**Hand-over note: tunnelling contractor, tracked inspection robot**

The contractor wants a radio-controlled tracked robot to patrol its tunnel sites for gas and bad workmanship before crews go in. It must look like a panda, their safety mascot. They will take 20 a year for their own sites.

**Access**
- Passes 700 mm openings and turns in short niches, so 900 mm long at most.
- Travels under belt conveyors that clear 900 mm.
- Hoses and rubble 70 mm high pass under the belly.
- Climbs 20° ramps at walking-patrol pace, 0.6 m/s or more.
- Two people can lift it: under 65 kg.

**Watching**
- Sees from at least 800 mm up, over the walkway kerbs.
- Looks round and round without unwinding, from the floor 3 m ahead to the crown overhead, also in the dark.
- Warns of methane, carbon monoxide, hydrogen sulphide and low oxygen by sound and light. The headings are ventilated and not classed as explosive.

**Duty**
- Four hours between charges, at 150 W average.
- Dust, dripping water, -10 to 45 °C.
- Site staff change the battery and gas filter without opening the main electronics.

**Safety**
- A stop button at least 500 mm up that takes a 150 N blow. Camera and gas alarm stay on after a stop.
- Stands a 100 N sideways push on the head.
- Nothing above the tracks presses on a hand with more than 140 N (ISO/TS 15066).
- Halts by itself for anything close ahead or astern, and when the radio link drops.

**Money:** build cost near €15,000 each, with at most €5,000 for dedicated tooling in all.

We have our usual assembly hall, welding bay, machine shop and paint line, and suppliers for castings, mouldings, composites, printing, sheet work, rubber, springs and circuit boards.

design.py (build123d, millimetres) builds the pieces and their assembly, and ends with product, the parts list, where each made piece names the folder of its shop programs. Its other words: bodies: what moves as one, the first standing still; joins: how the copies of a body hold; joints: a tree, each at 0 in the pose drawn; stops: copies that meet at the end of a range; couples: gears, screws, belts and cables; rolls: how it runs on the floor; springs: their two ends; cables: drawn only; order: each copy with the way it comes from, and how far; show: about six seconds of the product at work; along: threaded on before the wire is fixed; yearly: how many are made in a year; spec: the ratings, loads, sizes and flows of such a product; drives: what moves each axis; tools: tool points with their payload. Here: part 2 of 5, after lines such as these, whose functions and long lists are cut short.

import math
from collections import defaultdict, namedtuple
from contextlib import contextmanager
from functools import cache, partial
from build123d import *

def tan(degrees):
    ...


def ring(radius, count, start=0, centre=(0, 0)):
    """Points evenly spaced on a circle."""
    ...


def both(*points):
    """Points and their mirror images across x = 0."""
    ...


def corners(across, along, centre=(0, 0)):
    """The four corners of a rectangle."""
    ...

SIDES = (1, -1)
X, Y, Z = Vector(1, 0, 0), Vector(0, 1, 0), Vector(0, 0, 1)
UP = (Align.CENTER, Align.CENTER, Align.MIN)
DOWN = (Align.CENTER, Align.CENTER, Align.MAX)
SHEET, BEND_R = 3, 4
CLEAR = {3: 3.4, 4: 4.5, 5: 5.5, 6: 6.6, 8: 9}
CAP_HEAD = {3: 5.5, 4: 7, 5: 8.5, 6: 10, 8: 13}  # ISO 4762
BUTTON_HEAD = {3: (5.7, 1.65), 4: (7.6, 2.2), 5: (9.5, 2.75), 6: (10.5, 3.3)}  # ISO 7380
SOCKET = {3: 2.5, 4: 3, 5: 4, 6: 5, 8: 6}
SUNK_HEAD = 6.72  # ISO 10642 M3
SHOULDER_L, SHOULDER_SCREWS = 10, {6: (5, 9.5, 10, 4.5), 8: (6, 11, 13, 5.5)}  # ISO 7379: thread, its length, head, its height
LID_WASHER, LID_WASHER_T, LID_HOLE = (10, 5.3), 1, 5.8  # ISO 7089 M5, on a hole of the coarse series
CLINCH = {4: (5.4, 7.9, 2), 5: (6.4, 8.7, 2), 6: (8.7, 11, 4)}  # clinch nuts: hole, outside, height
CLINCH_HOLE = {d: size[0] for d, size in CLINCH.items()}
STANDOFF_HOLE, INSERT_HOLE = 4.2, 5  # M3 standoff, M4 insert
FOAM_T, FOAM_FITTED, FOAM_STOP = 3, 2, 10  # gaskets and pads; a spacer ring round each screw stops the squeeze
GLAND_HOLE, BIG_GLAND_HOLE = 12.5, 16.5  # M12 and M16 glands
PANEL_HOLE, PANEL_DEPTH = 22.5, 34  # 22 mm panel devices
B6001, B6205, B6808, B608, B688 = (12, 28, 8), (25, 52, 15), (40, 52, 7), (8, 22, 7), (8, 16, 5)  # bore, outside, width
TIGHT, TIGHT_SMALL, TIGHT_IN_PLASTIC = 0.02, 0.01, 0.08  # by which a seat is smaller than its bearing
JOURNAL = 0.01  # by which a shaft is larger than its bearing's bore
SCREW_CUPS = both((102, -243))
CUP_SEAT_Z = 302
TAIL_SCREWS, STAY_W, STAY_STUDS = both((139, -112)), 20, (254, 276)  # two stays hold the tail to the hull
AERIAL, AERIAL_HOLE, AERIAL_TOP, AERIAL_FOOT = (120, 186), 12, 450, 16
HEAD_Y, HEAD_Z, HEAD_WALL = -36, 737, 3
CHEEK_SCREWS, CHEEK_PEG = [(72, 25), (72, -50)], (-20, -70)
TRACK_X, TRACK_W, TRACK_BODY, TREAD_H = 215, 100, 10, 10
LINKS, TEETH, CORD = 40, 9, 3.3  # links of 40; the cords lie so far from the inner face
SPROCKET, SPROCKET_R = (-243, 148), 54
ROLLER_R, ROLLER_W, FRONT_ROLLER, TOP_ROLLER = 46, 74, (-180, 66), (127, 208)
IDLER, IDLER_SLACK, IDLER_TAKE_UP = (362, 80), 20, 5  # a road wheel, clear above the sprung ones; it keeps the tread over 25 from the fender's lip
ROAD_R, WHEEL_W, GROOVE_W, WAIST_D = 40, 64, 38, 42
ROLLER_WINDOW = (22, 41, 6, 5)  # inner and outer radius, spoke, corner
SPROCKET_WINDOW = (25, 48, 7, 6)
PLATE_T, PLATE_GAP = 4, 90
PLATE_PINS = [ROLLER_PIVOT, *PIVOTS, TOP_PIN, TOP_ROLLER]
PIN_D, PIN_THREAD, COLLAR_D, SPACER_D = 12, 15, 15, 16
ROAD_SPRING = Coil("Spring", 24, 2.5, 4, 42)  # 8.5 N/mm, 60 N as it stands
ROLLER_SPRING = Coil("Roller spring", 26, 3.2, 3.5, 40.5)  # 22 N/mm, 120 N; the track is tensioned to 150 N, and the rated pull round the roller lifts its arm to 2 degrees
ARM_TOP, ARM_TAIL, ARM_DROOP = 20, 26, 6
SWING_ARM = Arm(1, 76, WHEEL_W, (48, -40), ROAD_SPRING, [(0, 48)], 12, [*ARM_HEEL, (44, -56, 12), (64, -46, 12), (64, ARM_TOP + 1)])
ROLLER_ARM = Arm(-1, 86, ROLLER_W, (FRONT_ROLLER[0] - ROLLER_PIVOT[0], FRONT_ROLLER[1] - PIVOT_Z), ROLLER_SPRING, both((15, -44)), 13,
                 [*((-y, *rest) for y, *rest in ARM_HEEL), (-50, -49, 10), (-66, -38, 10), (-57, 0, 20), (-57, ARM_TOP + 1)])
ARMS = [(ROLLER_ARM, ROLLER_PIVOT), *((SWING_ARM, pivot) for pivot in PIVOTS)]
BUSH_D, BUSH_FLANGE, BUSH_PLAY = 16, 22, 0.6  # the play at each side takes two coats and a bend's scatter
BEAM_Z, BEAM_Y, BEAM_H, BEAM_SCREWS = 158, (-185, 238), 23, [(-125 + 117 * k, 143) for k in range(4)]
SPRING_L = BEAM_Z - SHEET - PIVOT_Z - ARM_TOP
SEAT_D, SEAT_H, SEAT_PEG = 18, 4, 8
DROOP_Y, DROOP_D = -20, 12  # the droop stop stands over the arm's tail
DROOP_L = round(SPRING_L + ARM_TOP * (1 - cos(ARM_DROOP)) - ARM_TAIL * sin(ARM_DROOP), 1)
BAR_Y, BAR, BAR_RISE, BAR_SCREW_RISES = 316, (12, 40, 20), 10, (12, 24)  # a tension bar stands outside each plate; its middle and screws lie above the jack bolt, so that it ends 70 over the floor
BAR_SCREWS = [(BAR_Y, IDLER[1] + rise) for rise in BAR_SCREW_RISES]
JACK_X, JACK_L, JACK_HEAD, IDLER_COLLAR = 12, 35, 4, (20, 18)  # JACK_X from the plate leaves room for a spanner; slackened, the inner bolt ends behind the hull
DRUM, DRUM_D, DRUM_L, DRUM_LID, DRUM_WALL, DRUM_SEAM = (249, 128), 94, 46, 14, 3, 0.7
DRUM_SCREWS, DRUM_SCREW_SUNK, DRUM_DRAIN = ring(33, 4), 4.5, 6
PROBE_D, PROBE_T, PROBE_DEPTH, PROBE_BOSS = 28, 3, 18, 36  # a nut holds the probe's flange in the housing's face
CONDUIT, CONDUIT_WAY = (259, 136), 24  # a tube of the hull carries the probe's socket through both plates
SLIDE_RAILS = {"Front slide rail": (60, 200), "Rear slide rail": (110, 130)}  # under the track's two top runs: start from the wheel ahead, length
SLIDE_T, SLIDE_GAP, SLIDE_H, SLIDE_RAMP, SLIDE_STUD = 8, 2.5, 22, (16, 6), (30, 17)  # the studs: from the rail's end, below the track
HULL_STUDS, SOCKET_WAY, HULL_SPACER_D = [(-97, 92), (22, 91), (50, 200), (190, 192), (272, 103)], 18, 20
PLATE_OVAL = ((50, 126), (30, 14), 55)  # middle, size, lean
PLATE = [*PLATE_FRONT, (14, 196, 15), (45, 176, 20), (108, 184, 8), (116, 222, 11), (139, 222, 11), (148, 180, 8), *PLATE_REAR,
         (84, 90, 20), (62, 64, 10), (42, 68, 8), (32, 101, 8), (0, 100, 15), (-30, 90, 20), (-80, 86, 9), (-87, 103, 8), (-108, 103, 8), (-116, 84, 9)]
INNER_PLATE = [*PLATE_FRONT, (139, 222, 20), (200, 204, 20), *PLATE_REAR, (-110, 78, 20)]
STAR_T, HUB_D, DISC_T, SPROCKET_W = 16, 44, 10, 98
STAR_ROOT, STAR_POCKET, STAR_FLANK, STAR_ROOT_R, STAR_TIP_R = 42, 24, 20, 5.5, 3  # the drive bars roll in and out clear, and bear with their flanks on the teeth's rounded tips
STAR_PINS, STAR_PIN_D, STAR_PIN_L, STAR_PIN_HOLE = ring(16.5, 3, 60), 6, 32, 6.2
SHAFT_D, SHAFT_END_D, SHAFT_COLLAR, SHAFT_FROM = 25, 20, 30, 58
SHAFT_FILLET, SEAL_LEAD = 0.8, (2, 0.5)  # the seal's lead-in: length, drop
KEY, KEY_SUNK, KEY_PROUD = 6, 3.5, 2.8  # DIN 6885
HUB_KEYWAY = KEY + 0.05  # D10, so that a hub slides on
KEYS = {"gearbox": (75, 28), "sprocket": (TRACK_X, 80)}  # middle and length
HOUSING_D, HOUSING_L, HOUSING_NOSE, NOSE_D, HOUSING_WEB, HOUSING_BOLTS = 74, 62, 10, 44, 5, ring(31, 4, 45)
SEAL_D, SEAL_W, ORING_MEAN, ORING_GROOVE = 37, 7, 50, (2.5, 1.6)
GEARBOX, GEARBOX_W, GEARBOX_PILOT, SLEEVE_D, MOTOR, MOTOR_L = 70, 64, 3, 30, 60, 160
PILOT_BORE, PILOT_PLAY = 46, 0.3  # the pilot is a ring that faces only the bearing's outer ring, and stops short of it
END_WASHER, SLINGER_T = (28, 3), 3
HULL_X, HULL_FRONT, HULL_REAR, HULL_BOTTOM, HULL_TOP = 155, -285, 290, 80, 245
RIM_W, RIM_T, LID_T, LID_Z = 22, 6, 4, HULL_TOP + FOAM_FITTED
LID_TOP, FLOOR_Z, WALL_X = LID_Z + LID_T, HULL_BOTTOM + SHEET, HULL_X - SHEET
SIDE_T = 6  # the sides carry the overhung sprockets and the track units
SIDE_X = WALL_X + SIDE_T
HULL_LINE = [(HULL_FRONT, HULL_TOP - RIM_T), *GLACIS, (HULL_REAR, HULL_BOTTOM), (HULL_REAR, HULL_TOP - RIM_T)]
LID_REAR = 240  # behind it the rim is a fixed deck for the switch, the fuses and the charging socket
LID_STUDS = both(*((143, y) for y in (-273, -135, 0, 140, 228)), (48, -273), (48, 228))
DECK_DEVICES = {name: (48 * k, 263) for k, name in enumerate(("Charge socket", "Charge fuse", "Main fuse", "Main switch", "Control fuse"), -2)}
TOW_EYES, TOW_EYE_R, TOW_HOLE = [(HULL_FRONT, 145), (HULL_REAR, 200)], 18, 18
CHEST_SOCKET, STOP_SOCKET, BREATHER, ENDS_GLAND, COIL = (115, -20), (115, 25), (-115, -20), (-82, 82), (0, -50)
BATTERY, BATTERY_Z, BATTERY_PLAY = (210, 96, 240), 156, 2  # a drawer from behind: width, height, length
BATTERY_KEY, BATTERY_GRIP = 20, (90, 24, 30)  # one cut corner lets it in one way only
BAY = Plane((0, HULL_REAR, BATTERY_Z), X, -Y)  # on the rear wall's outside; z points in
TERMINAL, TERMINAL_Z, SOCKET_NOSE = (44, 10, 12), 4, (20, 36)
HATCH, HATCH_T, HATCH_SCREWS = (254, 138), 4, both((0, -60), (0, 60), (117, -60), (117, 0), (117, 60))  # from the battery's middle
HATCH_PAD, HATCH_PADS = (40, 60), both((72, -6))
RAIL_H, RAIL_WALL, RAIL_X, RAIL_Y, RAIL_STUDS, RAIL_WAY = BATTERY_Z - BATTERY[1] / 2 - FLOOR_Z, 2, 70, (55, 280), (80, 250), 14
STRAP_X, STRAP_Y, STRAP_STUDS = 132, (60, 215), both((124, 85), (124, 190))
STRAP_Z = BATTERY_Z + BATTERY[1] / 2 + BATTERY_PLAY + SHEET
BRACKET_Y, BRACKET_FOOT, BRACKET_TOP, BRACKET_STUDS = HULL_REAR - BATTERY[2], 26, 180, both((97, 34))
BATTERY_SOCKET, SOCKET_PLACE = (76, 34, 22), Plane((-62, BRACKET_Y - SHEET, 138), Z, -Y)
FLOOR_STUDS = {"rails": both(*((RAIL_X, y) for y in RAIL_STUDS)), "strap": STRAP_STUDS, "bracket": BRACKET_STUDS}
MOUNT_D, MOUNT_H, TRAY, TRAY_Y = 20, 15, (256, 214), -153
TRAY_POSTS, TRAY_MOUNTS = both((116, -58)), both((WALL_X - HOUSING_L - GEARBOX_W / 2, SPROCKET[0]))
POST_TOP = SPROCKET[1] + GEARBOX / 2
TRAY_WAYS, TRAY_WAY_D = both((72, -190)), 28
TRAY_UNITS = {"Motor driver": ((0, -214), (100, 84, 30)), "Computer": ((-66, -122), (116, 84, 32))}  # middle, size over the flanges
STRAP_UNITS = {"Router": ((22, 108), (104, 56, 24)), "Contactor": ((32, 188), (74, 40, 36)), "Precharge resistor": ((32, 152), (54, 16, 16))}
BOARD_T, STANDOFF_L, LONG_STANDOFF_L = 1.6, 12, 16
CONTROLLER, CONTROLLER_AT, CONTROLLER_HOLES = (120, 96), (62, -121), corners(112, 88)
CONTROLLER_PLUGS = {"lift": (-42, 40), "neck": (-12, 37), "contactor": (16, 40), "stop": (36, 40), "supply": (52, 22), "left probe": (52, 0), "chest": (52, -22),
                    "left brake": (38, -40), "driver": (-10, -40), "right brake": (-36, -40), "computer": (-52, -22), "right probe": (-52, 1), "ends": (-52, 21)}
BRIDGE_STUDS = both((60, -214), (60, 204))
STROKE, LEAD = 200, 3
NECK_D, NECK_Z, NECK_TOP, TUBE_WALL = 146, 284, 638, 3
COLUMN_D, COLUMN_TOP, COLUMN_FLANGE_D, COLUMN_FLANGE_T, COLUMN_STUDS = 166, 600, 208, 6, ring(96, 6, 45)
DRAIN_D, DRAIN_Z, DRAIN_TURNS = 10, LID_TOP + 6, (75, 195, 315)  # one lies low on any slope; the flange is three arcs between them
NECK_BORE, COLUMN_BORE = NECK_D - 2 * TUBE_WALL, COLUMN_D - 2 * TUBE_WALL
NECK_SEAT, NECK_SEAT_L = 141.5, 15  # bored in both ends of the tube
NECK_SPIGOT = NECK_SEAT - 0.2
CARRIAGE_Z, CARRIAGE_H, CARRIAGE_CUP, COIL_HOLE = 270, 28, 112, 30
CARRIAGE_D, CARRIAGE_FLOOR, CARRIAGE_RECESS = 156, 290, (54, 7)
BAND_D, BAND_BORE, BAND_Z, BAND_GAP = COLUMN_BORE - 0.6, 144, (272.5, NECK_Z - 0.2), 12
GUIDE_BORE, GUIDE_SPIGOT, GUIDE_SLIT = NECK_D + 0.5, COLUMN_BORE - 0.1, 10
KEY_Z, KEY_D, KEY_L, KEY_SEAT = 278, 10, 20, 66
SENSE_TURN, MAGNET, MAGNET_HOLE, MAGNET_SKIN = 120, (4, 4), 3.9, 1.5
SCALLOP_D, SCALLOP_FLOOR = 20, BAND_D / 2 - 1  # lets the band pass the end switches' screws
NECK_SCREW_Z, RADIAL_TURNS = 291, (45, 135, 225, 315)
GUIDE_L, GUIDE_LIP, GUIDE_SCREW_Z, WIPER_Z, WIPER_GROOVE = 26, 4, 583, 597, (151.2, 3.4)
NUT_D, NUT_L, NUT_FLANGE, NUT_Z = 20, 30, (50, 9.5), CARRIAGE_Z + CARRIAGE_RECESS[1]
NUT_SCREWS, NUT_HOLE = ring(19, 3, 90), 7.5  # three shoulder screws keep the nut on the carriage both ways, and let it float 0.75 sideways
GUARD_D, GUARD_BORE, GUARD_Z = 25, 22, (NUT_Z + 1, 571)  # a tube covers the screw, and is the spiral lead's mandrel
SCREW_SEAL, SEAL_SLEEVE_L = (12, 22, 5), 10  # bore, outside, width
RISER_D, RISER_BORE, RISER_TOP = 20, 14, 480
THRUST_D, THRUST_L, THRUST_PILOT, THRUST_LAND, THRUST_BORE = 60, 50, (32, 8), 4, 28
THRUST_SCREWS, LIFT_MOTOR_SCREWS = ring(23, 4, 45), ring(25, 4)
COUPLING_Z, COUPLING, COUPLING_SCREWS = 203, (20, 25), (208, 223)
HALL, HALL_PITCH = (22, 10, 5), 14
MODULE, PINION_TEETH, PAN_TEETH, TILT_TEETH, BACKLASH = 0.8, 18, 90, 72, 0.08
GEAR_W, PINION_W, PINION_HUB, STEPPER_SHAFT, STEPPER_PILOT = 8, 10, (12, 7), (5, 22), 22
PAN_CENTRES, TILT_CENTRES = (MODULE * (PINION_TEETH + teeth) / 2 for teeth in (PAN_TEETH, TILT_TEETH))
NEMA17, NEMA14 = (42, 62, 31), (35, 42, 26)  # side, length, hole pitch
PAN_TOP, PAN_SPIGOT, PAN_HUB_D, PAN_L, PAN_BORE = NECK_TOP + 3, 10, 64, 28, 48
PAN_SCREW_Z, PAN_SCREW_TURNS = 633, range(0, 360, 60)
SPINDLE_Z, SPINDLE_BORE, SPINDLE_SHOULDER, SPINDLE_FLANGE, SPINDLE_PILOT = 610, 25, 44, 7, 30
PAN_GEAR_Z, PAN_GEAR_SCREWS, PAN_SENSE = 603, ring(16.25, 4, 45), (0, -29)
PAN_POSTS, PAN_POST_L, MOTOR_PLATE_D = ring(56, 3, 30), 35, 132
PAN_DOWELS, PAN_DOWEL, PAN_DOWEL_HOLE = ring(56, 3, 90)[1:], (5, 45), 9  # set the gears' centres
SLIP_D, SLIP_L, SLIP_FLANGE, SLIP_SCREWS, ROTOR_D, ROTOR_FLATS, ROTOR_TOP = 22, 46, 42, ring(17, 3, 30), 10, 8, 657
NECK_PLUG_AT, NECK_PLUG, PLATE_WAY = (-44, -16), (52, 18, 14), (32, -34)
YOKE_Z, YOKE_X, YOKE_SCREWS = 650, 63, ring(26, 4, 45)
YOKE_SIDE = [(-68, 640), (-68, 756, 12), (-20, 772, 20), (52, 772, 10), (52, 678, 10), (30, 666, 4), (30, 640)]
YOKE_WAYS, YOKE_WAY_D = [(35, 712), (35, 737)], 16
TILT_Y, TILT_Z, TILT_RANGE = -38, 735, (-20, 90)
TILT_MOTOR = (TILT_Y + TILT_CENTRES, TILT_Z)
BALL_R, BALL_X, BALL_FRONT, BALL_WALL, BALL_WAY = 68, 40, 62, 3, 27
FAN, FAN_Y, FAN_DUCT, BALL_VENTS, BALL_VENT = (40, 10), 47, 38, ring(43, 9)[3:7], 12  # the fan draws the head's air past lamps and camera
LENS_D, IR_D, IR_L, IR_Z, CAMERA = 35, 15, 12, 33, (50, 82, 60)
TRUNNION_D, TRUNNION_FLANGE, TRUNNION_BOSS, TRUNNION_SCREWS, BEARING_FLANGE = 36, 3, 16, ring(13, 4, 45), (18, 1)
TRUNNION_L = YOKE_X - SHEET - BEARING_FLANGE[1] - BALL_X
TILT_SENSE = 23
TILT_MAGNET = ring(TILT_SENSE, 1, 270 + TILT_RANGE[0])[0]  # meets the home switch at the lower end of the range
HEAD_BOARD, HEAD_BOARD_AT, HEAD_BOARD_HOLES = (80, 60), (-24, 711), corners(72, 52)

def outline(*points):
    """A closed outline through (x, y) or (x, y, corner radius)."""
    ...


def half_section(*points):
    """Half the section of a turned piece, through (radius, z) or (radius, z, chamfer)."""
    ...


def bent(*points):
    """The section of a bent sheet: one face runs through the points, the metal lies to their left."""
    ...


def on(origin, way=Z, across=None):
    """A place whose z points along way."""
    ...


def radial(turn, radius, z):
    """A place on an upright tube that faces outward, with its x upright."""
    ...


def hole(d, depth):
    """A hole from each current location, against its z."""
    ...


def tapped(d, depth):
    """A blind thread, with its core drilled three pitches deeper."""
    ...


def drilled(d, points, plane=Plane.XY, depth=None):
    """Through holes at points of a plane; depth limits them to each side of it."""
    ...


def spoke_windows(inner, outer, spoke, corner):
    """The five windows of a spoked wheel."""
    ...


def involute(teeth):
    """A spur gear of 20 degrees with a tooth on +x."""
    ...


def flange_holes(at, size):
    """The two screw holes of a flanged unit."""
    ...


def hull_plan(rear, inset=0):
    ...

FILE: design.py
@cache
def make_camera_ball():
    """One of two equal halves; the lens looks along -y."""
    front = Plane((0, -BALL_R, 0), X, -Y)
    with BuildPart() as p:
        for wall, mode in ((0, Mode.ADD), (BALL_WALL, Mode.SUBTRACT)):
            add(Solid.make_sphere(BALL_R - wall, Plane((0, 0, 0), Y, X)) & Solid.make_box(BALL_X, 200, 200, Plane((-wall, wall - BALL_FRONT, -100))), mode=mode)
        with Locations(on((CAMERA[0] / 2, 0, 0), X)):  # seat for the camera block
            Cylinder(TRUNNION_D / 2, BALL_X - CAMERA[0] / 2 - 1, align=UP)
        drilled(LENS_D + 0.4, [(0, 0)], front, 20)
        drilled(IR_D + 0.2, [(0, IR_Z), (0, -IR_Z)], front, 25)
        drilled(CLEAR[3], TRUNNION_SCREWS, Plane.YZ.offset(BALL_X), 20)
        drilled(10, [(BALL_WAY, 0)], Plane.YZ.offset(BALL_X), 5)  # cable way
        # vents in the side, and a pocket and an outlet for the fan at the back
        drilled(BALL_VENT, BALL_VENTS, Plane.YZ.offset(BALL_X), BALL_WALL + 1)
        frame = FAN[0] / 2 + BALL_WALL
        add(Solid.make_sphere(BALL_R - 1, Plane((0, 0, 0), Y, X)) & Solid.make_box(frame, BALL_R, 2 * frame, Plane((0, FAN_Y - 2, -frame))))
        with Locations(on((0, FAN_Y + FAN[1] / 2, 0), Y)):
            Box(FAN[0] + 0.4, FAN[0] + 0.4, FAN[1] + 0.2, mode=Mode.SUBTRACT)
            Hole(FAN_DUCT / 2, 20)
    return p.part


# ================================================================ Running gear
def top_run(front, rear):
    """A place in the side view where the track's inner face leaves the front one of two wheels; its x runs to the rear one."""
    (a, r), (b, q) = front, rear
    slope = math.degrees(math.atan2(b[1] - a[1], b[0] - a[0]) + math.asin((q - r) / math.dist(a, b)))
    return Pos(*a) * Rot(0, 0, slope) * Pos(0, r)


def slide_studs(length):
    return both((length / 2 - SLIDE_STUD[0], -SLIDE_STUD[1]))


TOP_RUNS = top_run((SPROCKET, SPROCKET_R), (TOP_ROLLER, ROLLER_R)), top_run((TOP_ROLLER, ROLLER_R), (IDLER, ROAD_R))
SLIDE_PLACES = {name: run * Pos(start + length / 2, 0) for run, (name, (start, length)) in zip(TOP_RUNS, SLIDE_RAILS.items())}
SLIDE_STUDS = [tuple((at * Pos(*spot)).position)[:2] for name, at in SLIDE_PLACES.items() for spot in slide_studs(SLIDE_RAILS[name][1])]


def side_plate(points):
    """What the outer and the inner plate of a track unit share."""
    with BuildPart() as p:
        with BuildSketch() as s:
            add(outline(*points))
            with Locations(SPROCKET):
                Circle(SPROCKET_R + 5, mode=Mode.SUBTRACT)
            fillet(s.vertices().sort_by_distance(Vector(SPROCKET))[:2], 2)
            with Locations((IDLER[0] + (IDLER_TAKE_UP - IDLER_SLACK) / 2, IDLER[1])):
                SlotCenterToCenter(IDLER_SLACK + IDLER_TAKE_UP, CLEAR[6], mode=Mode.SUBTRACT)
        extrude(amount=PLATE_T)
        drilled(CLEAR[6], PLATE_PINS)
        drilled(CLEAR[5], BEAM_SCREWS + BAR_SCREWS)
        drilled(5, SLIDE_STUDS)
        drilled(CONDUIT_WAY, [CONDUIT])
    return p.part


@cache
def make_track_plate():
    middle, size, lean = PLATE_OVAL
    with BuildPart() as p:
        add(side_plate(PLATE))
        with BuildSketch():
            with Locations(middle):
                SlotOverall(*size, rotation=lean)
        extrude(amount=PLATE_T, mode=Mode.SUBTRACT)
        drilled(SOCKET_WAY, HULL_STUDS[-1:])
        drilled(4, [(DRUM[0] + y, DRUM[1] + z) for y, z in DRUM_SCREWS])
    return p.part


@cache
def make_inner_plate():
    with BuildPart() as p:
        add(side_plate(INNER_PLATE))
        drilled(CLEAR[6], HULL_STUDS)
    return p.part


def slide_rail(length):
    """Carries a slack track clear of the plate's edge; the taut track lies on y = 0."""
    end, (ramp, drop) = length / 2, SLIDE_RAMP
    half = [(end, -SLIDE_GAP - SLIDE_H, 2), (end, -SLIDE_GAP - drop, 2), (end - ramp, -SLIDE_GAP, 20)]
    with BuildPart() as p:
        extrude(outline(*half, *((-x, *rest) for x, *rest in half[::-1])), SLIDE_T)
        drilled(CLEAR[5], slide_studs(length))
    return p.part


@cache
def make_front_slide_rail():
    return slide_rail(SLIDE_RAILS["Front slide rail"][1])


@cache
def make_rear_slide_rail():
    return slide_rail(SLIDE_RAILS["Rear slide rail"][1])


def pin(length, collar=0):
    """A 12 mm pin about its middle, tapped M6 at both ends; a collar lies between two bearings."""
    r, end = (PIN_D + JOURNAL * bool(collar)) / 2, length / 2
    middle = [(r, -collar / 2), (COLLAR_D / 2, -collar / 2, 0.3), (COLLAR_D / 2, collar / 2, 0.3), (r, collar / 2)] if collar else []
    with BuildPart() as p:
        revolve(half_section((0, -end), (r, -end, 0.5), *middle, (r, end, 0.5), (0, end)), Axis.Z)
        with Locations(*(on(Z * side * end, Z * side) for side in SIDES)):
            tapped(6, PIN_THREAD)
    return p.part


@cache
def make_plate_pin():
    return pin(PLATE_GAP)


@cache
def make_road_axle():
    return pin(SWING_ARM.width - 2 * SHEET, WHEEL_W - 2 * B6001[2])


@cache
def make_front_axle():
    return pin(ROLLER_ARM.width - 2 * SHEET, ROLLER_W - 2 * B6001[2])


@cache
def make_idler_axle():
    return pin(PLATE_GAP, WHEEL_W - 2 * B6001[2])


@cache
def make_roller_axle():
    return pin(PLATE_GAP, ROLLER_W - 2 * B6001[2])


@cache
def make_tray_post():
    return pin(POST_TOP - FLOOR_Z)


@cache
def make_cover_post():
    return pin(CUP_SEAT_Z - LID_TOP)


def spacer(outside, bore, length):
    with BuildPart() as p:
        revolve(half_section((bore / 2, 0), (outside / 2, 0, 0.5), (outside / 2, length, 0.5), (bore / 2, length)), Axis.Z)
    return p.part


@cache
def make_hull_spacer():
    return spacer(HULL_SPACER_D, CLEAR[6], TRACK_X - PLATE_GAP / 2 - PLATE_T - SIDE_X)


@cache
def make_axle_spacer():  # between a bearing and its fork
    return spacer(SPACER_D, PIN_D + 0.2, (SWING_ARM.width - WHEEL_W) / 2 - SHEET)


@cache
def make_roller_spacer():
    return spacer(SPACER_D, PIN_D + 0.2, (PLATE_GAP - ROLLER_W) / 2)


@cache
def make_idler_spacer():
    return spacer(SPACER_D, PIN_D + 0.2, (PLATE_GAP - WHEEL_W) / 2)


@cache
def make_idler_collar():  # takes the jack bolt's push
    return spacer(IDLER_COLLAR[0], CLEAR[6], IDLER_COLLAR[1])


@cache
def make_droop_stop():
    with BuildPart() as p:
        revolve(half_section((0, -DROOP_L), (DROOP_D / 2, -DROOP_L, 1), (DROOP_D / 2, 0, 0.5), (0, 0)), Axis.Z)
        tapped(5, 15)
    return p.part


@cache
def make_end_washer():
    return spacer(END_WASHER[0], CLEAR[8], END_WASHER[1])


def wheel(radius, width, tight, windows=None):
    """A wheel about its middle, with a rim to each side of the track's horns and seats for two 6001 bearings."""
    seat, end = (B6001[1] - tight) / 2, width / 2
    half = [(11, end - B6001[2]), (seat, end - B6001[2]), (seat, end, 0.5), (radius, end, 1), (radius, GROOVE_W / 2), (WAIST_D / 2, GROOVE_W / 2)]
    with BuildPart() as p:
        revolve(half_section(*half, *((r, -z, *rest) for r, z, *rest in half[::-1])), Axis.Z)
        if windows:
            for side in SIDES:
                extrude(Plane.XY.offset(side * end) * spoke_windows(*windows), -side * (end - GROOVE_W / 2), dir=Z, mode=Mode.SUBTRACT)
    return p.part


@cache
def make_road_wheel():
    return wheel(ROAD_R, WHEEL_W, TIGHT_IN_PLASTIC)


@cache
def make_spoked_roller():
    return wheel(ROLLER_R, ROLLER_W, TIGHT, ROLLER_WINDOW)


def fork(arm):
    """An arm about its pivot."""
    half = arm.width / 2
    with BuildPart() as p:
        extrude(Plane.XZ * bent((half, -70), (half, ARM_TOP), (-half, ARM_TOP), (-half, -70)), 80, both=True)
        extrude(Plane.YZ * outline(*arm.side), arm.width, both=True, mode=Mode.INTERSECT)
        drilled(BUSH_D, [(0, 0)], Plane.YZ)
        drilled(CLEAR[6], [arm.axle], Plane.YZ)
        drilled(SEAT_PEG, arm.seats, Plane.XY.offset(ARM_TOP), 5)
    return p.part


@cache
def make_swing_arm():
    return fork(SWING_ARM)


@cache
def make_roller_arm():
    return fork(ROLLER_ARM)


def bush(arm):
    """Its flange fills the room between the fork and the plate."""
    bore, flange, shank = PIN_D / 2 + 0.1, (PLATE_GAP - arm.width) / 2 - BUSH_PLAY, BUSH_D / 2 + 0.04
    with BuildPart() as p:
        revolve(half_section((bore, -6, 0.3), (shank, -6, 0.5), (shank, 0), (BUSH_FLANGE / 2, 0), (BUSH_FLANGE / 2, flange, 0.5), (bore, flange, 0.3)), Axis.Z)
    return p.part


@cache
def make_arm_bush():
    return bush(SWING_ARM)


@cache
def make_roller_bush():
    return bush(ROLLER_ARM)


@cache
def make_spring_seat():
    peg = SEAT_PEG / 2 + 0.04
    with BuildPart() as p:
        revolve(half_section((0, -6), (peg, -6, 0.5), (peg, 0), (SEAT_D / 2, 0), (SEAT_D / 2, SEAT_H, 0.5), (0, SEAT_H)), Axis.Z)
    return p.part


def coil(spring):
    with BuildPart() as p:
        Cylinder(spring.outside / 2, SPRING_L, align=UP)
        Hole(spring.outside / 2 - spring.wire)
    return p.part


@cache
def make_spring():
    return coil(ROAD_SPRING)


@cache
def make_roller_spring():
    return coil(ROLLER_SPRING)


SPRING_SPOTS = [[(x, pivot[0] + y) for x, y in arm.seats] for arm, pivot in ARMS]
DROOP_SPOTS = [(0, pivot[0] + arm.way * DROOP_Y) for arm, pivot in ARMS]


@cache
def make_spring_beam():
    half = PLATE_GAP / 2
    with BuildPart() as p:
        extrude(Plane.XZ.offset(-BEAM_Y[0]) * bent((half, -BEAM_H), (half, 0), (-half, 0), (-half, -BEAM_H)), BEAM_Y[1] - BEAM_Y[0], dir=Y)
        drilled(CLINCH_HOLE[5], [(y, z - BEAM_Z) for y, z in BEAM_SCREWS], Plane.YZ)
        drilled(CLEAR[5], sum(SPRING_SPOTS, DROOP_SPOTS), depth=5)
    return p.part


@cache
def make_tension_bar():  # z = 0 lies on the plate
    with BuildPart() as p:
        with Locations((0, BAR_RISE, 0)):
            Box(*BAR, align=UP)
        with Locations(*(on((0, rise, 0), -Z) for rise in BAR_SCREW_RISES)):
            tapped(5, 10)
        drilled(6, [(0, JACK_X)], Plane.YZ)
    return p.part


@cache
def make_side_housing():
    r, seam, recess, seat = DRUM_D / 2, DRUM_L - DRUM_LID, PROBE_D / 2 + 0.25, DRUM_L - PROBE_T
    with BuildPart() as p:
        revolve(half_section((r - DRUM_WALL, 0), (r, 0), (r, seam - DRUM_SEAM), (r - DRUM_SEAM, seam), (r, seam + DRUM_SEAM), (r - 3, DRUM_L, 2), (recess, DRUM_L), (recess, seat),
                             (PANEL_HOLE / 2, seat, 0.3), (PANEL_HOLE / 2, seat - DRUM_WALL), (PROBE_BOSS / 2, seat - DRUM_WALL), (PROBE_BOSS / 2, DRUM_L - DRUM_WALL),
                             (r - DRUM_WALL - 3, DRUM_L - DRUM_WALL), (r - DRUM_WALL, seam)), Axis.Z)
        with Locations(radial(270, r, 0)):  # drain
            Hole(DRUM_DRAIN / 2, DRUM_WALL + 1)
        with Locations(*DRUM_SCREWS):
            Cylinder(6, DRUM_L - 1, align=UP)
        drilled(CLEAR[4], DRUM_SCREWS)
        with Locations(*((x, y, DRUM_L) for x, y in DRUM_SCREWS)):
            hole(8, DRUM_SCREW_SUNK)
    return p.part


# ================================================================ Track drive
def keyway(bore, length):
    """A keyway along z in a hub's bore, on +x."""
    Box(bore / 2 + KEY_PROUD, HUB_KEYWAY, length, align=(Align.MIN, Align.CENTER, Align.CENTER), mode=Mode.SUBTRACT)


@cache
def make_spoked_wheel():
    """Half a sprocket, with its hub's end on z = 0."""
    length, bore = (SPROCKET_W - STAR_T) / 2, SHAFT_END_D / 2
    with BuildPart() as p:
        revolve(half_section((bore, 0, 0.3), (HUB_D / 2, 0, 0.5), (HUB_D / 2, length - DISC_T), (SPROCKET_R, length - DISC_T, 1), (SPROCKET_R, length, 1), (bore, length, 0.3)), Axis.Z)
        extrude(spoke_windows(*SPROCKET_WINDOW), length, mode=Mode.SUBTRACT)
        keyway(SHAFT_END_D, 2 * length)
        with Locations(*(on((x, y, 0), -Z) for x, y in STAR_PINS)):
            hole(STAR_PIN_HOLE, 9)
    return p.part


@cache
def make_sprocket_star():  # its pockets take the track's drive bars
    root, mouth = [(r, STAR_POCKET / 2 + (r - SPROCKET_R) * tan(STAR_FLANK)) for r in (STAR_ROOT, SPROCKET_R + 5)]
    pocket = outline((*root, STAR_ROOT_R), mouth, (mouth[0], -mouth[1]), (root[0], -root[1], STAR_ROOT_R))
    with BuildPart() as p:
        with BuildSketch() as s:
            Circle(SPROCKET_R)
            with PolarLocations(0, TEETH):
                add(pocket, mode=Mode.SUBTRACT)
            fillet([v for v in s.vertices() if Vector(v).length > SPROCKET_R - 1], STAR_TIP_R)
        extrude(amount=STAR_T / 2, both=True)
        drilled(SHAFT_END_D, [(0, 0)])
        keyway(SHAFT_END_D, STAR_T)
        drilled(STAR_PIN_D, STAR_PINS)
    return p.part


HOUSING_X = WALL_X - HOUSING_L
DRIVE_BEARINGS = (HOUSING_X + GEARBOX_PILOT + PILOT_PLAY, WALL_X - HOUSING_WEB - B6205[2])
SPROCKET_X = (TRACK_X - SPROCKET_W / 2, TRACK_X + SPROCKET_W / 2)
SLINGER_X = SPROCKET_X[0] - SLINGER_T
JOURNALS = [(DRIVE_BEARINGS[0], DRIVE_BEARINGS[0] + B6205[2]), (DRIVE_BEARINGS[1], SLINGER_X - SEAL_LEAD[0])]  # ground; the outer one is hard under the seal
HUB_SEAT_D = SHAFT_END_D - 0.03  # ground to f6


@cache
def make_drive_shaft(stock=0):  # z is the distance from the robot's middle; stock is left for grinding
    r, seat, end = (SHAFT_D + JOURNAL) / 2 + stock, HUB_SEAT_D / 2 + stock, SPROCKET_X[1] - 0.5
    inner, outer = JOURNALS
    with BuildPart() as p:
        revolve(half_section((0, SHAFT_FROM), (seat, SHAFT_FROM, 1), (seat, inner[0]), (r, inner[0], 0.5), (r, inner[1]), (SHAFT_COLLAR / 2, inner[1], 0.3), (SHAFT_COLLAR / 2, outer[0], 0.3), (r, outer[0]),
                             (r, outer[1]), (SHAFT_D / 2 - SEAL_LEAD[1], SLINGER_X), (seat, SLINGER_X), (seat, end, 0.5), (0, end)), Axis.Z)
        fillet(p.edges().filter_by(GeomType.CIRCLE).filter_by_position(Axis.Z, SLINGER_X - 0.1, SLINGER_X + 0.1).sort_by(SortBy.RADIUS)[0], SHAFT_FILLET)
        for middle, length in KEYS.values():
            with BuildSketch(Plane((SHAFT_END_D / 2 - KEY_SUNK, 0, middle), Z, X)):
                SlotOverall(length, KEY)
            extrude(amount=KEY, mode=Mode.SUBTRACT)
        with Locations((0, 0, end)):
            tapped(8, 18)
    return p.part


@cache
def make_slinger():  # the sprocket's shoulder; with the housing's nose it makes a labyrinth before the seal
    bore, outside = SHAFT_END_D / 2 + 0.1, HUB_D / 2
    with BuildPart() as p:
        revolve(half_section((bore, 0, SHAFT_FILLET - 0.1), (outside, 0, 0.5), (outside, SLINGER_T, 0.5), (bore, SLINGER_T)), Axis.Z)
    return p.part


@cache
def make_bearing_housing():  # z = 0 lies on the hull's inside
    seat, outside = (B6205[1] - TIGHT) / 2, HOUSING_D / 2
    with BuildPart() as p:
        revolve(half_section((seat, -HOUSING_L, 0.5), (outside, -HOUSING_L, 0.5), (outside, 0, 0.5), (NOSE_D / 2, 0), (NOSE_D / 2, HOUSING_NOSE, 1), (SEAL_D / 2, HOUSING_NOSE, 0.5), (SEAL_D / 2, -HOUSING_WEB), (seat, -HOUSING_WEB)), Axis.Z)
        with BuildSketch():
            Circle((ORING_MEAN + ORING_GROOVE[0]) / 2)
            Circle((ORING_MEAN - ORING_GROOVE[0]) / 2, mode=Mode.SUBTRACT)
        extrude(amount=-ORING_GROOVE[1], mode=Mode.SUBTRACT)
        drilled(CLEAR[5], HOUSING_BOLTS)
    return p.part


# ================================================================ Hull
def battery_section(play=0):
    """The battery as seen from its end, about its middle; with play, the way for it."""
    w, h = (size / 2 + play for size in BATTERY[:2])
    return outline((-w, -h, 6), (w, -h, 6), (w, h - BATTERY_KEY, 6), (w - BATTERY_KEY, h, 6), (-w, h, 6))


@cache
def make_hull_belly():
    floor = Plane.XY.offset(FLOOR_Z)
    with BuildPart() as p:
        extrude(Plane.YZ * bent(*HULL_LINE), WALL_X, both=True)
        extrude(BAY * battery_section(BATTERY_PLAY), SHEET, mode=Mode.SUBTRACT)
        drilled(CLINCH_HOLE[5], HATCH_SCREWS, BAY, 5)
        drilled(5, sum(FLOOR_STUDS.values(), []), floor, 5)
        drilled(6, TRAY_POSTS, floor, 5)
    return p.part


@cache
def make_hull_side():
    with BuildPart() as p:
        with BuildSketch():
            add(outline(HULL_LINE[0], *((*corner, BEND_R + SHEET) for corner in HULL_LINE[1:-1]), HULL_LINE[-1]))
            with Locations(*TOW_EYES):
                SlotCenterToCenter(2 * TOW_EYE_R, 2 * TOW_EYE_R)
        extrude(amount=SIDE_T)
        drilled(TOW_HOLE, [(y + math.copysign(TOW_EYE_R, y), z) for y, z in TOW_EYES])
        drilled(6, HULL_STUDS)
        drilled(NOSE_D + 0.3, [SPROCKET])
        drilled(CLEAR[5], [(SPROCKET[0] + y, SPROCKET[1] + z) for y, z in HOUSING_BOLTS])
        drilled(RISER_D + 0.3, [CONDUIT])
    return p.part


CONDUIT_X = TRACK_X + PLATE_GAP / 2 + PLATE_T
TAIL_STUDS = [(x, y) for x, _ in TAIL_SCREWS for y in STAY_STUDS]


def socket_tube(length):
    """A tube for a lead, tapped M16 x 1.5 for a socket at z = 0."""
    with BuildPart() as p:
        Cylinder(RISER_D / 2, length, align=DOWN)
        Hole(RISER_BORE / 2)
        hole(16, 10)
        hole(14.5, 15)
    return p.part


@cache
def make_probe_conduit():
    return socket_tube(CONDUIT_X - WALL_X)


@cache
def make_hull_rim():
    with BuildPart() as p:
        extrude(hull_plan(HULL_REAR), RIM_T)
        extrude(hull_plan(LID_REAR, RIM_W), RIM_T, mode=Mode.SUBTRACT)
        drilled(5, LID_STUDS + TAIL_STUDS)
        drilled(PANEL_HOLE, DECK_DEVICES.values())
    return p.part


@cache
def make_lid_gasket():
    with BuildPart() as p:
        extrude(hull_plan(LID_REAR), FOAM_T)
        extrude(hull_plan(LID_REAR, RIM_W), FOAM_T, mode=Mode.SUBTRACT)
        drilled(FOAM_STOP, LID_STUDS)
    return p.part

@cache
def make_hull_lid():
    with BuildPart() as p:
        extrude(hull_plan(LID_REAR), LID_T)
        drilled(LID_HOLE, LID_STUDS)
        drilled(5, COLUMN_STUDS + BRIDGE_STUDS)
        drilled(CLEAR[4], THRUST_SCREWS)
        drilled(THRUST_PILOT[0] + 0.3, [(0, 0)])
        drilled(6, SCREW_CUPS)
        drilled(BIG_GLAND_HOLE, [CHEST_SOCKET, STOP_SOCKET, ENDS_GLAND])
        drilled(GLAND_HOLE, [BREATHER])
        drilled(RISER_D + 0.3, [COIL])
        drilled(CLEAR[8], [AERIAL])
    return p.part


@cache
def make_battery_hatch():
    with BuildPart() as p:
        with BuildSketch():
            RectangleRounded(*HATCH, 10)
        extrude(amount=-HATCH_T)
        drilled(CLEAR[5], HATCH_SCREWS)
    return p.part


@cache
def make_hatch_gasket():
    with BuildPart() as p:
        with BuildSketch():
            RectangleRounded(*HATCH, 10)
            add(battery_section(BATTERY_PLAY), mode=Mode.SUBTRACT)
        extrude(amount=FOAM_T)
        drilled(FOAM_STOP, HATCH_SCREWS)
    return p.part


@cache
def make_battery_pad():  # on the hatch; it keeps the pack home
    with BuildPart() as p:
        with BuildSketch():
            RectangleRounded(*HATCH_PAD, 3)
        extrude(amount=FOAM_T)
    return p.part


@cache
def make_battery_rail():  # about its axis
    with BuildPart() as p:
        with BuildSketch(Plane.XZ.offset(-RAIL_Y[1])):
            Rectangle(RAIL_H, RAIL_H)
            Rectangle(RAIL_H - 2 * RAIL_WALL, RAIL_H - 2 * RAIL_WALL, mode=Mode.SUBTRACT)
        extrude(amount=RAIL_Y[1] - RAIL_Y[0])
        for d, side in zip((RAIL_WAY, CLEAR[5]), SIDES):
            drilled(d, [(0, y) for y in RAIL_STUDS], Plane.XY.offset(side * RAIL_H / 2), 2 * RAIL_WALL)
    return p.part


@cache
def make_battery_strap():  # guides the pack from the sides and from above
    leg, top = BATTERY[0] / 2 + BATTERY_PLAY, STRAP_Z - SHEET - FLOOR_Z
    with BuildPart() as p:
        extrude(Plane.XZ.offset(-STRAP_Y[0]) * bent((-STRAP_X, 0), (-leg, 0), (-leg, top), (leg, top), (leg, 0), (STRAP_X, 0)), STRAP_Y[1] - STRAP_Y[0], dir=Y)
        drilled(CLEAR[5], STRAP_STUDS, depth=5)
        drilled(4, [spot for unit in STRAP_UNITS.values() for spot in flange_holes(*unit)])
    return p.part


@cache
def make_socket_bracket():  # stops the pack, and carries its socket
    with BuildPart() as p:
        extrude(Plane.YZ * bent((BRACKET_Y - BRACKET_FOOT, FLOOR_Z), (BRACKET_Y, FLOOR_Z), (BRACKET_Y, BRACKET_TOP)), BATTERY[0] / 2 + BATTERY_PLAY, both=True)
        with BuildSketch(SOCKET_PLACE):
            RectangleRounded(*(size + 2 for size in SOCKET_NOSE), 2)
        extrude(amount=-SHEET, mode=Mode.SUBTRACT)
        drilled(4, flange_holes((0, 0), BATTERY_SOCKET), SOCKET_PLACE, 5)
        drilled(CLEAR[5], BRACKET_STUDS, Plane.XY.offset(FLOOR_Z), 5)
    return p.part


@cache
def make_electronics_tray():
    with BuildPart() as p:
        with BuildSketch():
            with Locations((0, TRAY_Y)):
                RectangleRounded(*TRAY, 8)
        extrude(amount=-SHEET)
        drilled(CLEAR[6], TRAY_POSTS + TRAY_MOUNTS)
        drilled(TRAY_WAY_D, TRAY_WAYS)
        drilled(4, [spot for unit in TRAY_UNITS.values() for spot in flange_holes(*unit)])
        drilled(STANDOFF_HOLE, [(CONTROLLER_AT[0] + x, CONTROLLER_AT[1] + y) for x, y in CONTROLLER_HOLES])
    return p.part


def board(size, holes):
    with BuildPart() as p:
        with BuildSketch():
            Rectangle(*size)
        extrude(amount=BOARD_T)
        drilled(3.2, holes)
    return p.part


@cache
def make_controller_board():
    x, y = CONTROLLER_PLUGS["neck"]
    with BuildPart() as p:
        add(board(CONTROLLER, CONTROLLER_HOLES))
        drilled(1.65, [(x + side * 7.9, y + 4.85) for side in SIDES])  # pegs of the JST PUD socket
    return p.part


@cache
def make_head_board():
    return board(HEAD_BOARD, HEAD_BOARD_HOLES)


# ================================================================ Lift; z is the height above the floor with the lift down
def hall_screws(z):
    """Where a Hall switch is screwed to the column."""
    return [radial(SENSE_TURN, COLUMN_D / 2, z + side * HALL_PITCH / 2) for side in SIDES]


HALL_Z = (KEY_Z, KEY_Z + STROKE)  # each trips about 5 before the key meets the slot's end
GUIDE_SCREWS = [radial(turn, COLUMN_D / 2, GUIDE_SCREW_Z) for turn in RADIAL_TURNS]
COLUMN_THREADS = GUIDE_SCREWS + [at for z in HALL_Z for at in hall_screws(z)]
DRAINS = [radial(turn, COLUMN_D / 2, DRAIN_Z) for turn in DRAIN_TURNS]


@cache
def make_column():
    with BuildPart() as p:
        with Locations((0, 0, LID_TOP)):
            Cylinder(COLUMN_D / 2, COLUMN_TOP - LID_TOP, align=UP)
        Hole(COLUMN_BORE / 2, 2 * COLUMN_TOP)
        with BuildSketch(Plane((0, 0, KEY_Z + STROKE / 2), Z, Y)):
            SlotCenterToCenter(STROKE, KEY_D + 0.1)
        extrude(amount=COLUMN_D, mode=Mode.SUBTRACT)
        with Locations(*COLUMN_THREADS):
            Hole(3 / 2, 6)
        with Locations(*DRAINS):
            Hole(DRAIN_D / 2, 6)
    return p.part


@cache
def make_cable_riser():  # leads the neck's cable up through the carriage
    return socket_tube(RISER_TOP - LID_Z)


@cache
def make_column_flange():  # the arc between the first two drains
    with BuildPart() as p:
        with BuildSketch():
            Circle(COLUMN_FLANGE_D / 2)
            Circle(COLUMN_D / 2 + 0.15, mode=Mode.SUBTRACT)
            for turn in (DRAIN_TURNS[0] + 90, DRAIN_TURNS[1] - 90):
                split(bisect_by=Plane(radial(turn, DRAIN_D / 2 + 2, 0)))
        extrude(amount=COLUMN_FLANGE_T)
        drilled(CLEAR[5], COLUMN_STUDS)
    return p.part


@cache
def make_neck_tube():
    seat, bore, low, high = NECK_SEAT / 2, NECK_BORE / 2, NECK_Z + NECK_SEAT_L, NECK_TOP - NECK_SEAT_L
    with BuildPart() as p:
        revolve(half_section((seat, NECK_Z, 0.3), (NECK_D / 2, NECK_Z), (NECK_D / 2, NECK_TOP, 0.5), (seat, NECK_TOP, 0.3), (seat, high), (bore, high - 1), (bore, low + 1), (seat, low)), Axis.Z)
        with Locations(*(radial(turn, NECK_D / 2, NECK_SCREW_Z) for turn in RADIAL_TURNS)):
            Hole(CLEAR[4] / 2, 6)
        with Locations(*(radial(turn, NECK_D / 2, PAN_SCREW_Z) for turn in PAN_SCREW_TURNS)):
            CounterSinkHole(CLEAR[3] / 2, SUNK_HEAD / 2, 6, 90)
    return p.part


@cache
def make_carriage():
    seat, spigot, top = BAND_BORE / 2, NECK_SPIGOT / 2, CARRIAGE_Z + CARRIAGE_H
    recess, bore, guard = CARRIAGE_RECESS[0] / 2, GUARD_BORE / 2, GUARD_D / 2 + 0.1
    with BuildPart() as p:
        revolve(half_section((bore, NUT_Z, 0.3), (recess, NUT_Z), (recess, CARRIAGE_Z, 0.5), (CARRIAGE_D / 2, CARRIAGE_Z, 0.5), (CARRIAGE_D / 2, BAND_Z[0]), (seat, BAND_Z[0]), (seat, NECK_Z, 0.3),
                             (spigot, NECK_Z), (spigot, top, 1), (CARRIAGE_CUP / 2, top, 0.5), (CARRIAGE_CUP / 2, CARRIAGE_FLOOR), (guard, CARRIAGE_FLOOR, 0.5), (guard, GUARD_Z[0]), (bore, GUARD_Z[0])), Axis.Z)
        drilled(5, NUT_SCREWS, Plane.XY.offset(NECK_Z), CARRIAGE_H)
        drilled(COIL_HOLE, [COIL], Plane.XY.offset(NECK_Z), CARRIAGE_H)
        with Locations(*(radial(turn, spigot, NECK_SCREW_Z) for turn in RADIAL_TURNS)):
            tapped(4, 11)
        with Locations(radial(90, seat, KEY_Z)):
            hole(KEY_D, seat - KEY_SEAT)
        with Locations(radial(90, KEY_SEAT, KEY_Z)):
            tapped(5, 12)
    return p.part


def slit(width):
    """Opens a ring on +y."""
    Box(width, COLUMN_D, 2 * COLUMN_TOP, align=(Align.CENTER, Align.MIN, Align.MIN), mode=Mode.SUBTRACT)


@cache
def make_guide_band():  # round the carriage; the lift key stands in its gap
    low, high = BAND_Z
    with BuildPart() as p:
        revolve(half_section((BAND_BORE / 2, low), (BAND_D / 2, low, 1), (BAND_D / 2, high, 1), (BAND_BORE / 2, high)), Axis.Z)
        slit(BAND_GAP)
        drilled(SCALLOP_D, ring(SCALLOP_FLOOR + SCALLOP_D / 2, 1, SENSE_TURN), Plane.XY.offset(NECK_Z), CARRIAGE_H)
        with Locations(radial(SENSE_TURN, SCALLOP_FLOOR + 1, KEY_Z)):
            hole(MAGNET_HOLE, MAGNET[1] + 1)
    return p.part


@cache
def make_screw_guard():
    return spacer(GUARD_D, GUARD_BORE, GUARD_Z[1] - GUARD_Z[0])


@cache
def make_lift_key():
    return spacer(KEY_D - 0.1, CLEAR[5], KEY_L)


@cache
def make_guide_ring():
    bore, spigot, top = GUIDE_BORE / 2, GUIDE_SPIGOT / 2, COLUMN_TOP + GUIDE_LIP
    groove, low, high = WIPER_GROOVE[0] / 2, WIPER_Z - WIPER_GROOVE[1] / 2, WIPER_Z + WIPER_GROOVE[1] / 2
    with BuildPart() as p:
        revolve(half_section((bore, COLUMN_TOP - GUIDE_L, 1), (spigot, COLUMN_TOP - GUIDE_L, 1), (spigot, COLUMN_TOP), (COLUMN_D / 2, COLUMN_TOP), (COLUMN_D / 2, top, 0.5), (bore, top, 0.5),
                             (bore, high), (groove, high), (groove, low), (bore, low)), Axis.Z)
        with Locations(*GUIDE_SCREWS):  # the screws' ends stand in these as pegs
            Hole(CLEAR[3] / 2, 12)
        slit(GUIDE_SLIT)
    return p.part


THRUST_BEARINGS = (LID_Z + THRUST_PILOT[1] - B608[2], LID_Z + THRUST_PILOT[1] - 2 * B608[2] - THRUST_LAND)
LIFT_MOTOR_Z = LID_Z - THRUST_L
SEAL_SLEEVE_Z = THRUST_BEARINGS[0] + B608[2]
SCREW_SEAL_Z = SEAL_SLEEVE_Z + 0.5


@cache
def make_thrust_housing():
    seat, outside, top = (B608[1] - TIGHT_SMALL) / 2, THRUST_D / 2, SCREW_SEAL_Z + SCREW_SEAL[2]
    upper, lower = THRUST_BEARINGS
    with BuildPart() as p:
        revolve(half_section((THRUST_BORE / 2, LIFT_MOTOR_Z, 0.5), (outside, LIFT_MOTOR_Z, 0.5), (outside, LID_Z, 0.5), (THRUST_PILOT[0] / 2, LID_Z), (THRUST_PILOT[0] / 2, top, 0.5), (seat, top, 0.5), (seat, upper),
                             (9, upper), (9, lower + B608[2]), (seat, lower + B608[2]), (seat, lower, 0.5), (THRUST_BORE / 2, lower)), Axis.Z)
        with Locations(*((x, y, LID_Z) for x, y in THRUST_SCREWS)):
            tapped(4, 10)
        with Locations(*(on((x, y, LIFT_MOTOR_Z), -Z) for x, y in LIFT_MOTOR_SCREWS)):
            tapped(3, 8)
        with Locations(*(radial(45, outside, z) for z in COUPLING_SCREWS)):  # ways to the coupling's screws
            Hole(4, 20)
    return p.part


# ================================================================ Pan and tilt
PAN_BEARINGS = (PAN_TOP - B6808[2], PAN_TOP - PAN_L)


@cache
def make_pan_housing():
    seat, spigot, under = (B6808[1] - TIGHT) / 2, NECK_SPIGOT / 2, NECK_TOP - PAN_SPIGOT
    upper, lower = PAN_BEARINGS
    with BuildPart() as p:
        revolve(half_section((seat, lower, 0.5), (PAN_HUB_D / 2, lower, 0.5), (PAN_HUB_D / 2, under), (spigot, under, 0.8), (spigot, NECK_TOP), (NECK_D / 2, NECK_TOP), (NECK_D / 2, PAN_TOP, 0.5), (seat, PAN_TOP, 0.5),
                             (seat, upper), (PAN_BORE / 2, upper), (PAN_BORE / 2, lower + B6808[2]), (seat, lower + B6808[2])), Axis.Z)
        with Locations(*(on((x, y, under), -Z) for x, y in PAN_POSTS)):
            tapped(4, 7.5)
        with Locations(*(on((x, y, under), -Z) for x, y in PAN_DOWELS)):
            hole(PAN_DOWEL[0], PAN_DOWEL_HOLE)
        with Locations(*(radial(turn, spigot, PAN_SCREW_Z) for turn in PAN_SCREW_TURNS)):
            tapped(3, 9)
    return p.part


@cache
def make_pan_spindle():
    bore, seat, flange = SPINDLE_BORE / 2, (B6808[0] + JOURNAL) / 2, YOKE_Z - SPINDLE_FLANGE
    with BuildPart() as p:
        revolve(half_section((bore, SPINDLE_Z), (seat, SPINDLE_Z, 0.5), (seat, PAN_TOP), (SPINDLE_SHOULDER / 2, PAN_TOP), (SPINDLE_SHOULDER / 2, flange), (PAN_HUB_D / 2, flange, 0.5), (PAN_HUB_D / 2, YOKE_Z, 0.5),
                             (SPINDLE_PILOT / 2, YOKE_Z), (SPINDLE_PILOT / 2, YOKE_Z + SHEET - 0.5, 0.5), (bore, YOKE_Z + SHEET - 0.5)), Axis.Z)
        drilled(4, YOKE_SCREWS, Plane.XY.offset(YOKE_Z), SPINDLE_FLANGE)
        with Locations(*(on((x, y, SPINDLE_Z), -Z) for x, y in PAN_GEAR_SCREWS)):
            tapped(3, 9)
    return p.part


@cache
def make_pan_gear():
    top, floor = PAN_BEARINGS[1] - PAN_GEAR_Z, SPINDLE_Z - PAN_GEAR_Z
    with BuildPart() as p:
        extrude(involute(PAN_TEETH), GEAR_W, dir=Z)
        Cylinder(SPINDLE_SHOULDER / 2 + 0.5, top, align=UP)
        with Locations((0, 0, top)):
            hole(B6808[0] + 0.1, top - floor)
        Hole(SPINDLE_BORE / 2)
        drilled(CLEAR[3], PAN_GEAR_SCREWS)
        with Locations((*PAN_SENSE, GEAR_W)):
            hole(MAGNET_HOLE, GEAR_W - MAGNET_SKIN)
    return p.part


@cache
def make_tilt_gear():
    with BuildPart() as p:
        extrude(involute(TILT_TEETH), GEAR_W, dir=Z)
        Hole(TRUNNION_BOSS / 2)
        drilled(CLEAR[3], TRUNNION_SCREWS)
        with Locations(on((*TILT_MAGNET, 0), -Z)):
            hole(MAGNET_HOLE, GEAR_W - MAGNET_SKIN)
    return p.part


@cache
def make_pinion():
    with BuildPart() as p:
        extrude(Plane.XY.offset(PINION_HUB[1]) * involute(PINION_TEETH), PINION_W, dir=Z)
        Cylinder(PINION_HUB[0] / 2, PINION_HUB[1], align=UP)
        Hole(STEPPER_SHAFT[0] / 2)
        with Locations(radial(0, PINION_HUB[0] / 2, PINION_HUB[1] / 2)):
            hole(3, PINION_HUB[0] / 2)
    return p.part


@cache
def make_motor_plate():
    with BuildPart() as p:
        Cylinder(MOTOR_PLATE_D / 2, SHEET, align=UP)
        drilled(SLIP_D, [(0, 0)])
        drilled(STEPPER_PILOT, [(0, PAN_CENTRES)])  # NEMA 17 face
        drilled(PAN_DOWEL[0], PAN_DOWELS)
        drilled(CLEAR[3], corners(NEMA17[2], NEMA17[2], (0, PAN_CENTRES)))
        drilled(CLEAR[4], PAN_POSTS)
        drilled(3, SLIP_SCREWS + [(PAN_SENSE[0] + side * HALL_PITCH / 2, PAN_SENSE[1]) for side in SIDES])
        drilled(4, [(NECK_PLUG_AT[0], NECK_PLUG_AT[1] + y) for y, _ in flange_holes((0, 0), NECK_PLUG)])
        drilled(10, [PLATE_WAY])
    return p.part


def yoke_half(side):
    """An angle with half the spindle's pilot hole, a bearing seat, and the holes for a cheek."""
    wall, foot = Plane.YZ.offset(side * YOKE_X), Plane.XY.offset(YOKE_Z)
    with BuildPart() as p:
        extrude(Plane.XZ * bent(*[(side * 0.25, YOKE_Z), (side * YOKE_X, YOKE_Z), (side * YOKE_X, 810)][::side]), 80, both=True)
        extrude(Plane.YZ * outline(*YOKE_SIDE), 2 * YOKE_X, both=True, mode=Mode.INTERSECT)
        drilled(SPINDLE_PILOT + 0.3, [(0, 0)], foot, 5)
        drilled(CLEAR[4], YOKE_SCREWS, foot, 5)
        drilled(B688[1], [(TILT_Y, TILT_Z)], wall, 5)
        drilled(CLINCH_HOLE[4], [(HEAD_Y + y, HEAD_Z + z) for y, z in CHEEK_SCREWS], wall, 5)
        drilled(5.3, [(HEAD_Y + CHEEK_PEG[0], HEAD_Z + CHEEK_PEG[1])], wall, 5)
    return p.part


@cache
def make_left_yoke():
    wall = Plane.YZ.offset(YOKE_X)
    with BuildPart() as p:
        add(yoke_half(1))
        drilled(YOKE_WAY_D, YOKE_WAYS[1:], wall, 5)
        drilled(STEPPER_PILOT, [TILT_MOTOR], wall, 5)  # NEMA 14 face
        drilled(CLEAR[3], corners(NEMA14[2], NEMA14[2], TILT_MOTOR), wall, 5)
        drilled(3, [(TILT_Y + side * HALL_PITCH / 2, TILT_Z - TILT_SENSE) for side in SIDES], wall, 5)
    return p.part


@cache
def make_right_yoke():
    wall = Plane.YZ.offset(-YOKE_X)
    with BuildPart() as p:
        add(yoke_half(-1))
        drilled(YOKE_WAY_D, YOKE_WAYS, wall, 5)
        drilled(STANDOFF_HOLE, [(HEAD_BOARD_AT[0] + y, HEAD_BOARD_AT[1] + z) for y, z in HEAD_BOARD_HOLES], wall, 5)
    return p.part


def rotor_flats(play=0):
    with BuildSketch() as s:
        Circle(ROTOR_D / 2 + play)
        Rectangle(ROTOR_FLATS + 2 * play, 2 * ROTOR_D, mode=Mode.INTERSECT)
    return s.sketch


@cache
def make_rotor_driver():  # turns the slip ring's rotor with the head
    with BuildPart() as p:
        Cylinder(PAN_HUB_D / 2 + 1, SHEET, align=UP)
        extrude(rotor_flats(0.3), SHEET, mode=Mode.SUBTRACT)
        drilled(CLEAR[4], YOKE_SCREWS)
    return p.part


@cache
def make_trunnion():
    with BuildPart() as p:
        revolve(half_section((3, 0), (TRUNNION_D / 2, 0, 0.3), (TRUNNION_D / 2, TRUNNION_FLANGE, 0.3), (TRUNNION_BOSS / 2 - 0.02, TRUNNION_FLANGE), (TRUNNION_BOSS / 2 - 0.02, TRUNNION_L - 2, 0.5),
                             (5.25, TRUNNION_L - 2), (5.25, TRUNNION_L), (B688[0] / 2, TRUNNION_L), (B688[0] / 2, TRUNNION_L - 5), (3, TRUNNION_L - 5)), Axis.Z)
        drilled(CLEAR[3], TRUNNION_SCREWS)
    return p.part


# ================================================================ Standard parts
def hexagon(across_flats, height, z=0):
    with BuildSketch(Plane.XY.offset(z)) as s:
        RegularPolygon(across_flats / 2, 6, major_radius=False)
    return Solid.extrude(s.face(), Z * height)


def rod(d, start, end):
    return Solid.make_cylinder(d / 2, end - start, Plane.XY.offset(start))


def shank(d, length):
    return [(0, -length), (d / 2, -length, 0.12 * d), (d / 2, 0)]


@cache
def make_cap_screw(d, length):  # ISO 4762
    with BuildPart() as p:
        revolve(half_section(*shank(d, length), (CAP_HEAD[d] / 2, 0), (CAP_HEAD[d] / 2, d, 0.08 * d), (0, d)), Axis.Z)
        add(hexagon(SOCKET[d], 0.55 * d, 0.45 * d), mode=Mode.SUBTRACT)
    return p.part


@cache
def make_button_screw(d, length):  # ISO 7380
    across, high = BUTTON_HEAD[d]
    with BuildPart() as p:
        with BuildSketch(Plane.XZ):
            with BuildLine():
                Polyline((0.36 * d, high), (0, high), (0, -length), (d / 2, -length), (d / 2, 0), (across / 2, 0), (across / 2, 0.15 * high))
                RadiusArc((0.36 * d, high), (across / 2, 0.15 * high), 0.8 * d)
            make_face()
        revolve(axis=Axis.Z)
        add(hexagon(SOCKET[d] * 0.75, high, 0.35 * high), mode=Mode.SUBTRACT)
    return p.part


@cache
def make_sunk_screw():  # ISO 10642 M3 x 10
    with BuildPart() as p:
        revolve(half_section(*shank(3, 10)[:2], (1.5, 1.5 - SUNK_HEAD / 2), (SUNK_HEAD / 2, 0), (0, 0)), Axis.Z)
        add(hexagon(2, 1.1, -1.1), mode=Mode.SUBTRACT)
    return p.part


@cache
def make_jack_bolt():  # ISO 4017 M6
    with BuildPart() as p:
        revolve(half_section(*shank(6, JACK_L), (0, 0)), Axis.Z)
        add(hexagon(10, JACK_HEAD))
    return p.part


@cache
def make_set_screw(d, length):  # ISO 4026
    with BuildPart() as p:
        revolve(half_section(*shank(d, length), (0, 0)), Axis.Z)
        add(hexagon(d / 2, 0.4 * length, -0.4 * length), mode=Mode.SUBTRACT)
    return p.part


@cache
def make_shoulder_screw(d):  # ISO 7379
    thread_d, thread_l, head, high = SHOULDER_SCREWS[d]
    tip = -SHOULDER_L - thread_l
    with BuildPart() as p:
        revolve(half_section((0, tip), (thread_d / 2, tip, 0.6), (thread_d / 2, -SHOULDER_L), (d / 2, -SHOULDER_L), (d / 2, 0), (head / 2, 0), (head / 2, high, 0.5), (0, high)), Axis.Z)
        add(hexagon(d / 2, 3, high - 3), mode=Mode.SUBTRACT)
    return p.part


@cache
def make_nut(d, across_flats, height, collar=0):
    with BuildPart() as p:
        add(hexagon(across_flats, height))
        if collar:  # holds the nylon insert
            add(rod(0.94 * across_flats, height, height + collar))
        Hole(d / 2)
    return p.part


@cache
def make_bearing_nut():  # M8 x 1
    with BuildPart() as p:
        add([rod(12, 0, 1), hexagon(13, 4, 1)])
        Hole(4)
    return p.part


@cache
def make_sleeve(outside, bore, start, end):
    """A washer, insert, standoff, seal, bearing ring, magnet or dowel."""
    with BuildPart() as p:
        add(rod(outside, start, end))
        if bore:
            Hole(bore / 2, 2 * (end - start))
    return p.part


def make_inner_ring(bearing, share=0.32):
    bore, outside, width = bearing
    return make_sleeve(bore + share * (outside - bore), bore, 0, width)


@cache
def make_outer_ring(bearing, share=0.32, flange=None):
    bore, outside, width = bearing
    with BuildPart() as p:
        add(rod(outside, 0, width))
        if flange:
            add(rod(flange[0], 0, flange[1]))
        Hole((bore + share * (outside - bore) + 0.6) / 2)
    return p.part


@cache
def make_clinch_nut(d):
    shank_d, outside, height = CLINCH[d]
    with BuildPart() as p:
        add([rod(shank_d, -0.9, 0), rod(outside, 0, height)])
        Hole(d / 2)
    return p.part


@cache
def make_hex_spacer():  # M4, male and female
    with BuildPart() as p:
        add([rod(4, -6, 0), hexagon(7, PAN_POST_L)])
        with Locations((0, 0, PAN_POST_L)):
            hole(4, 10)
    return p.part
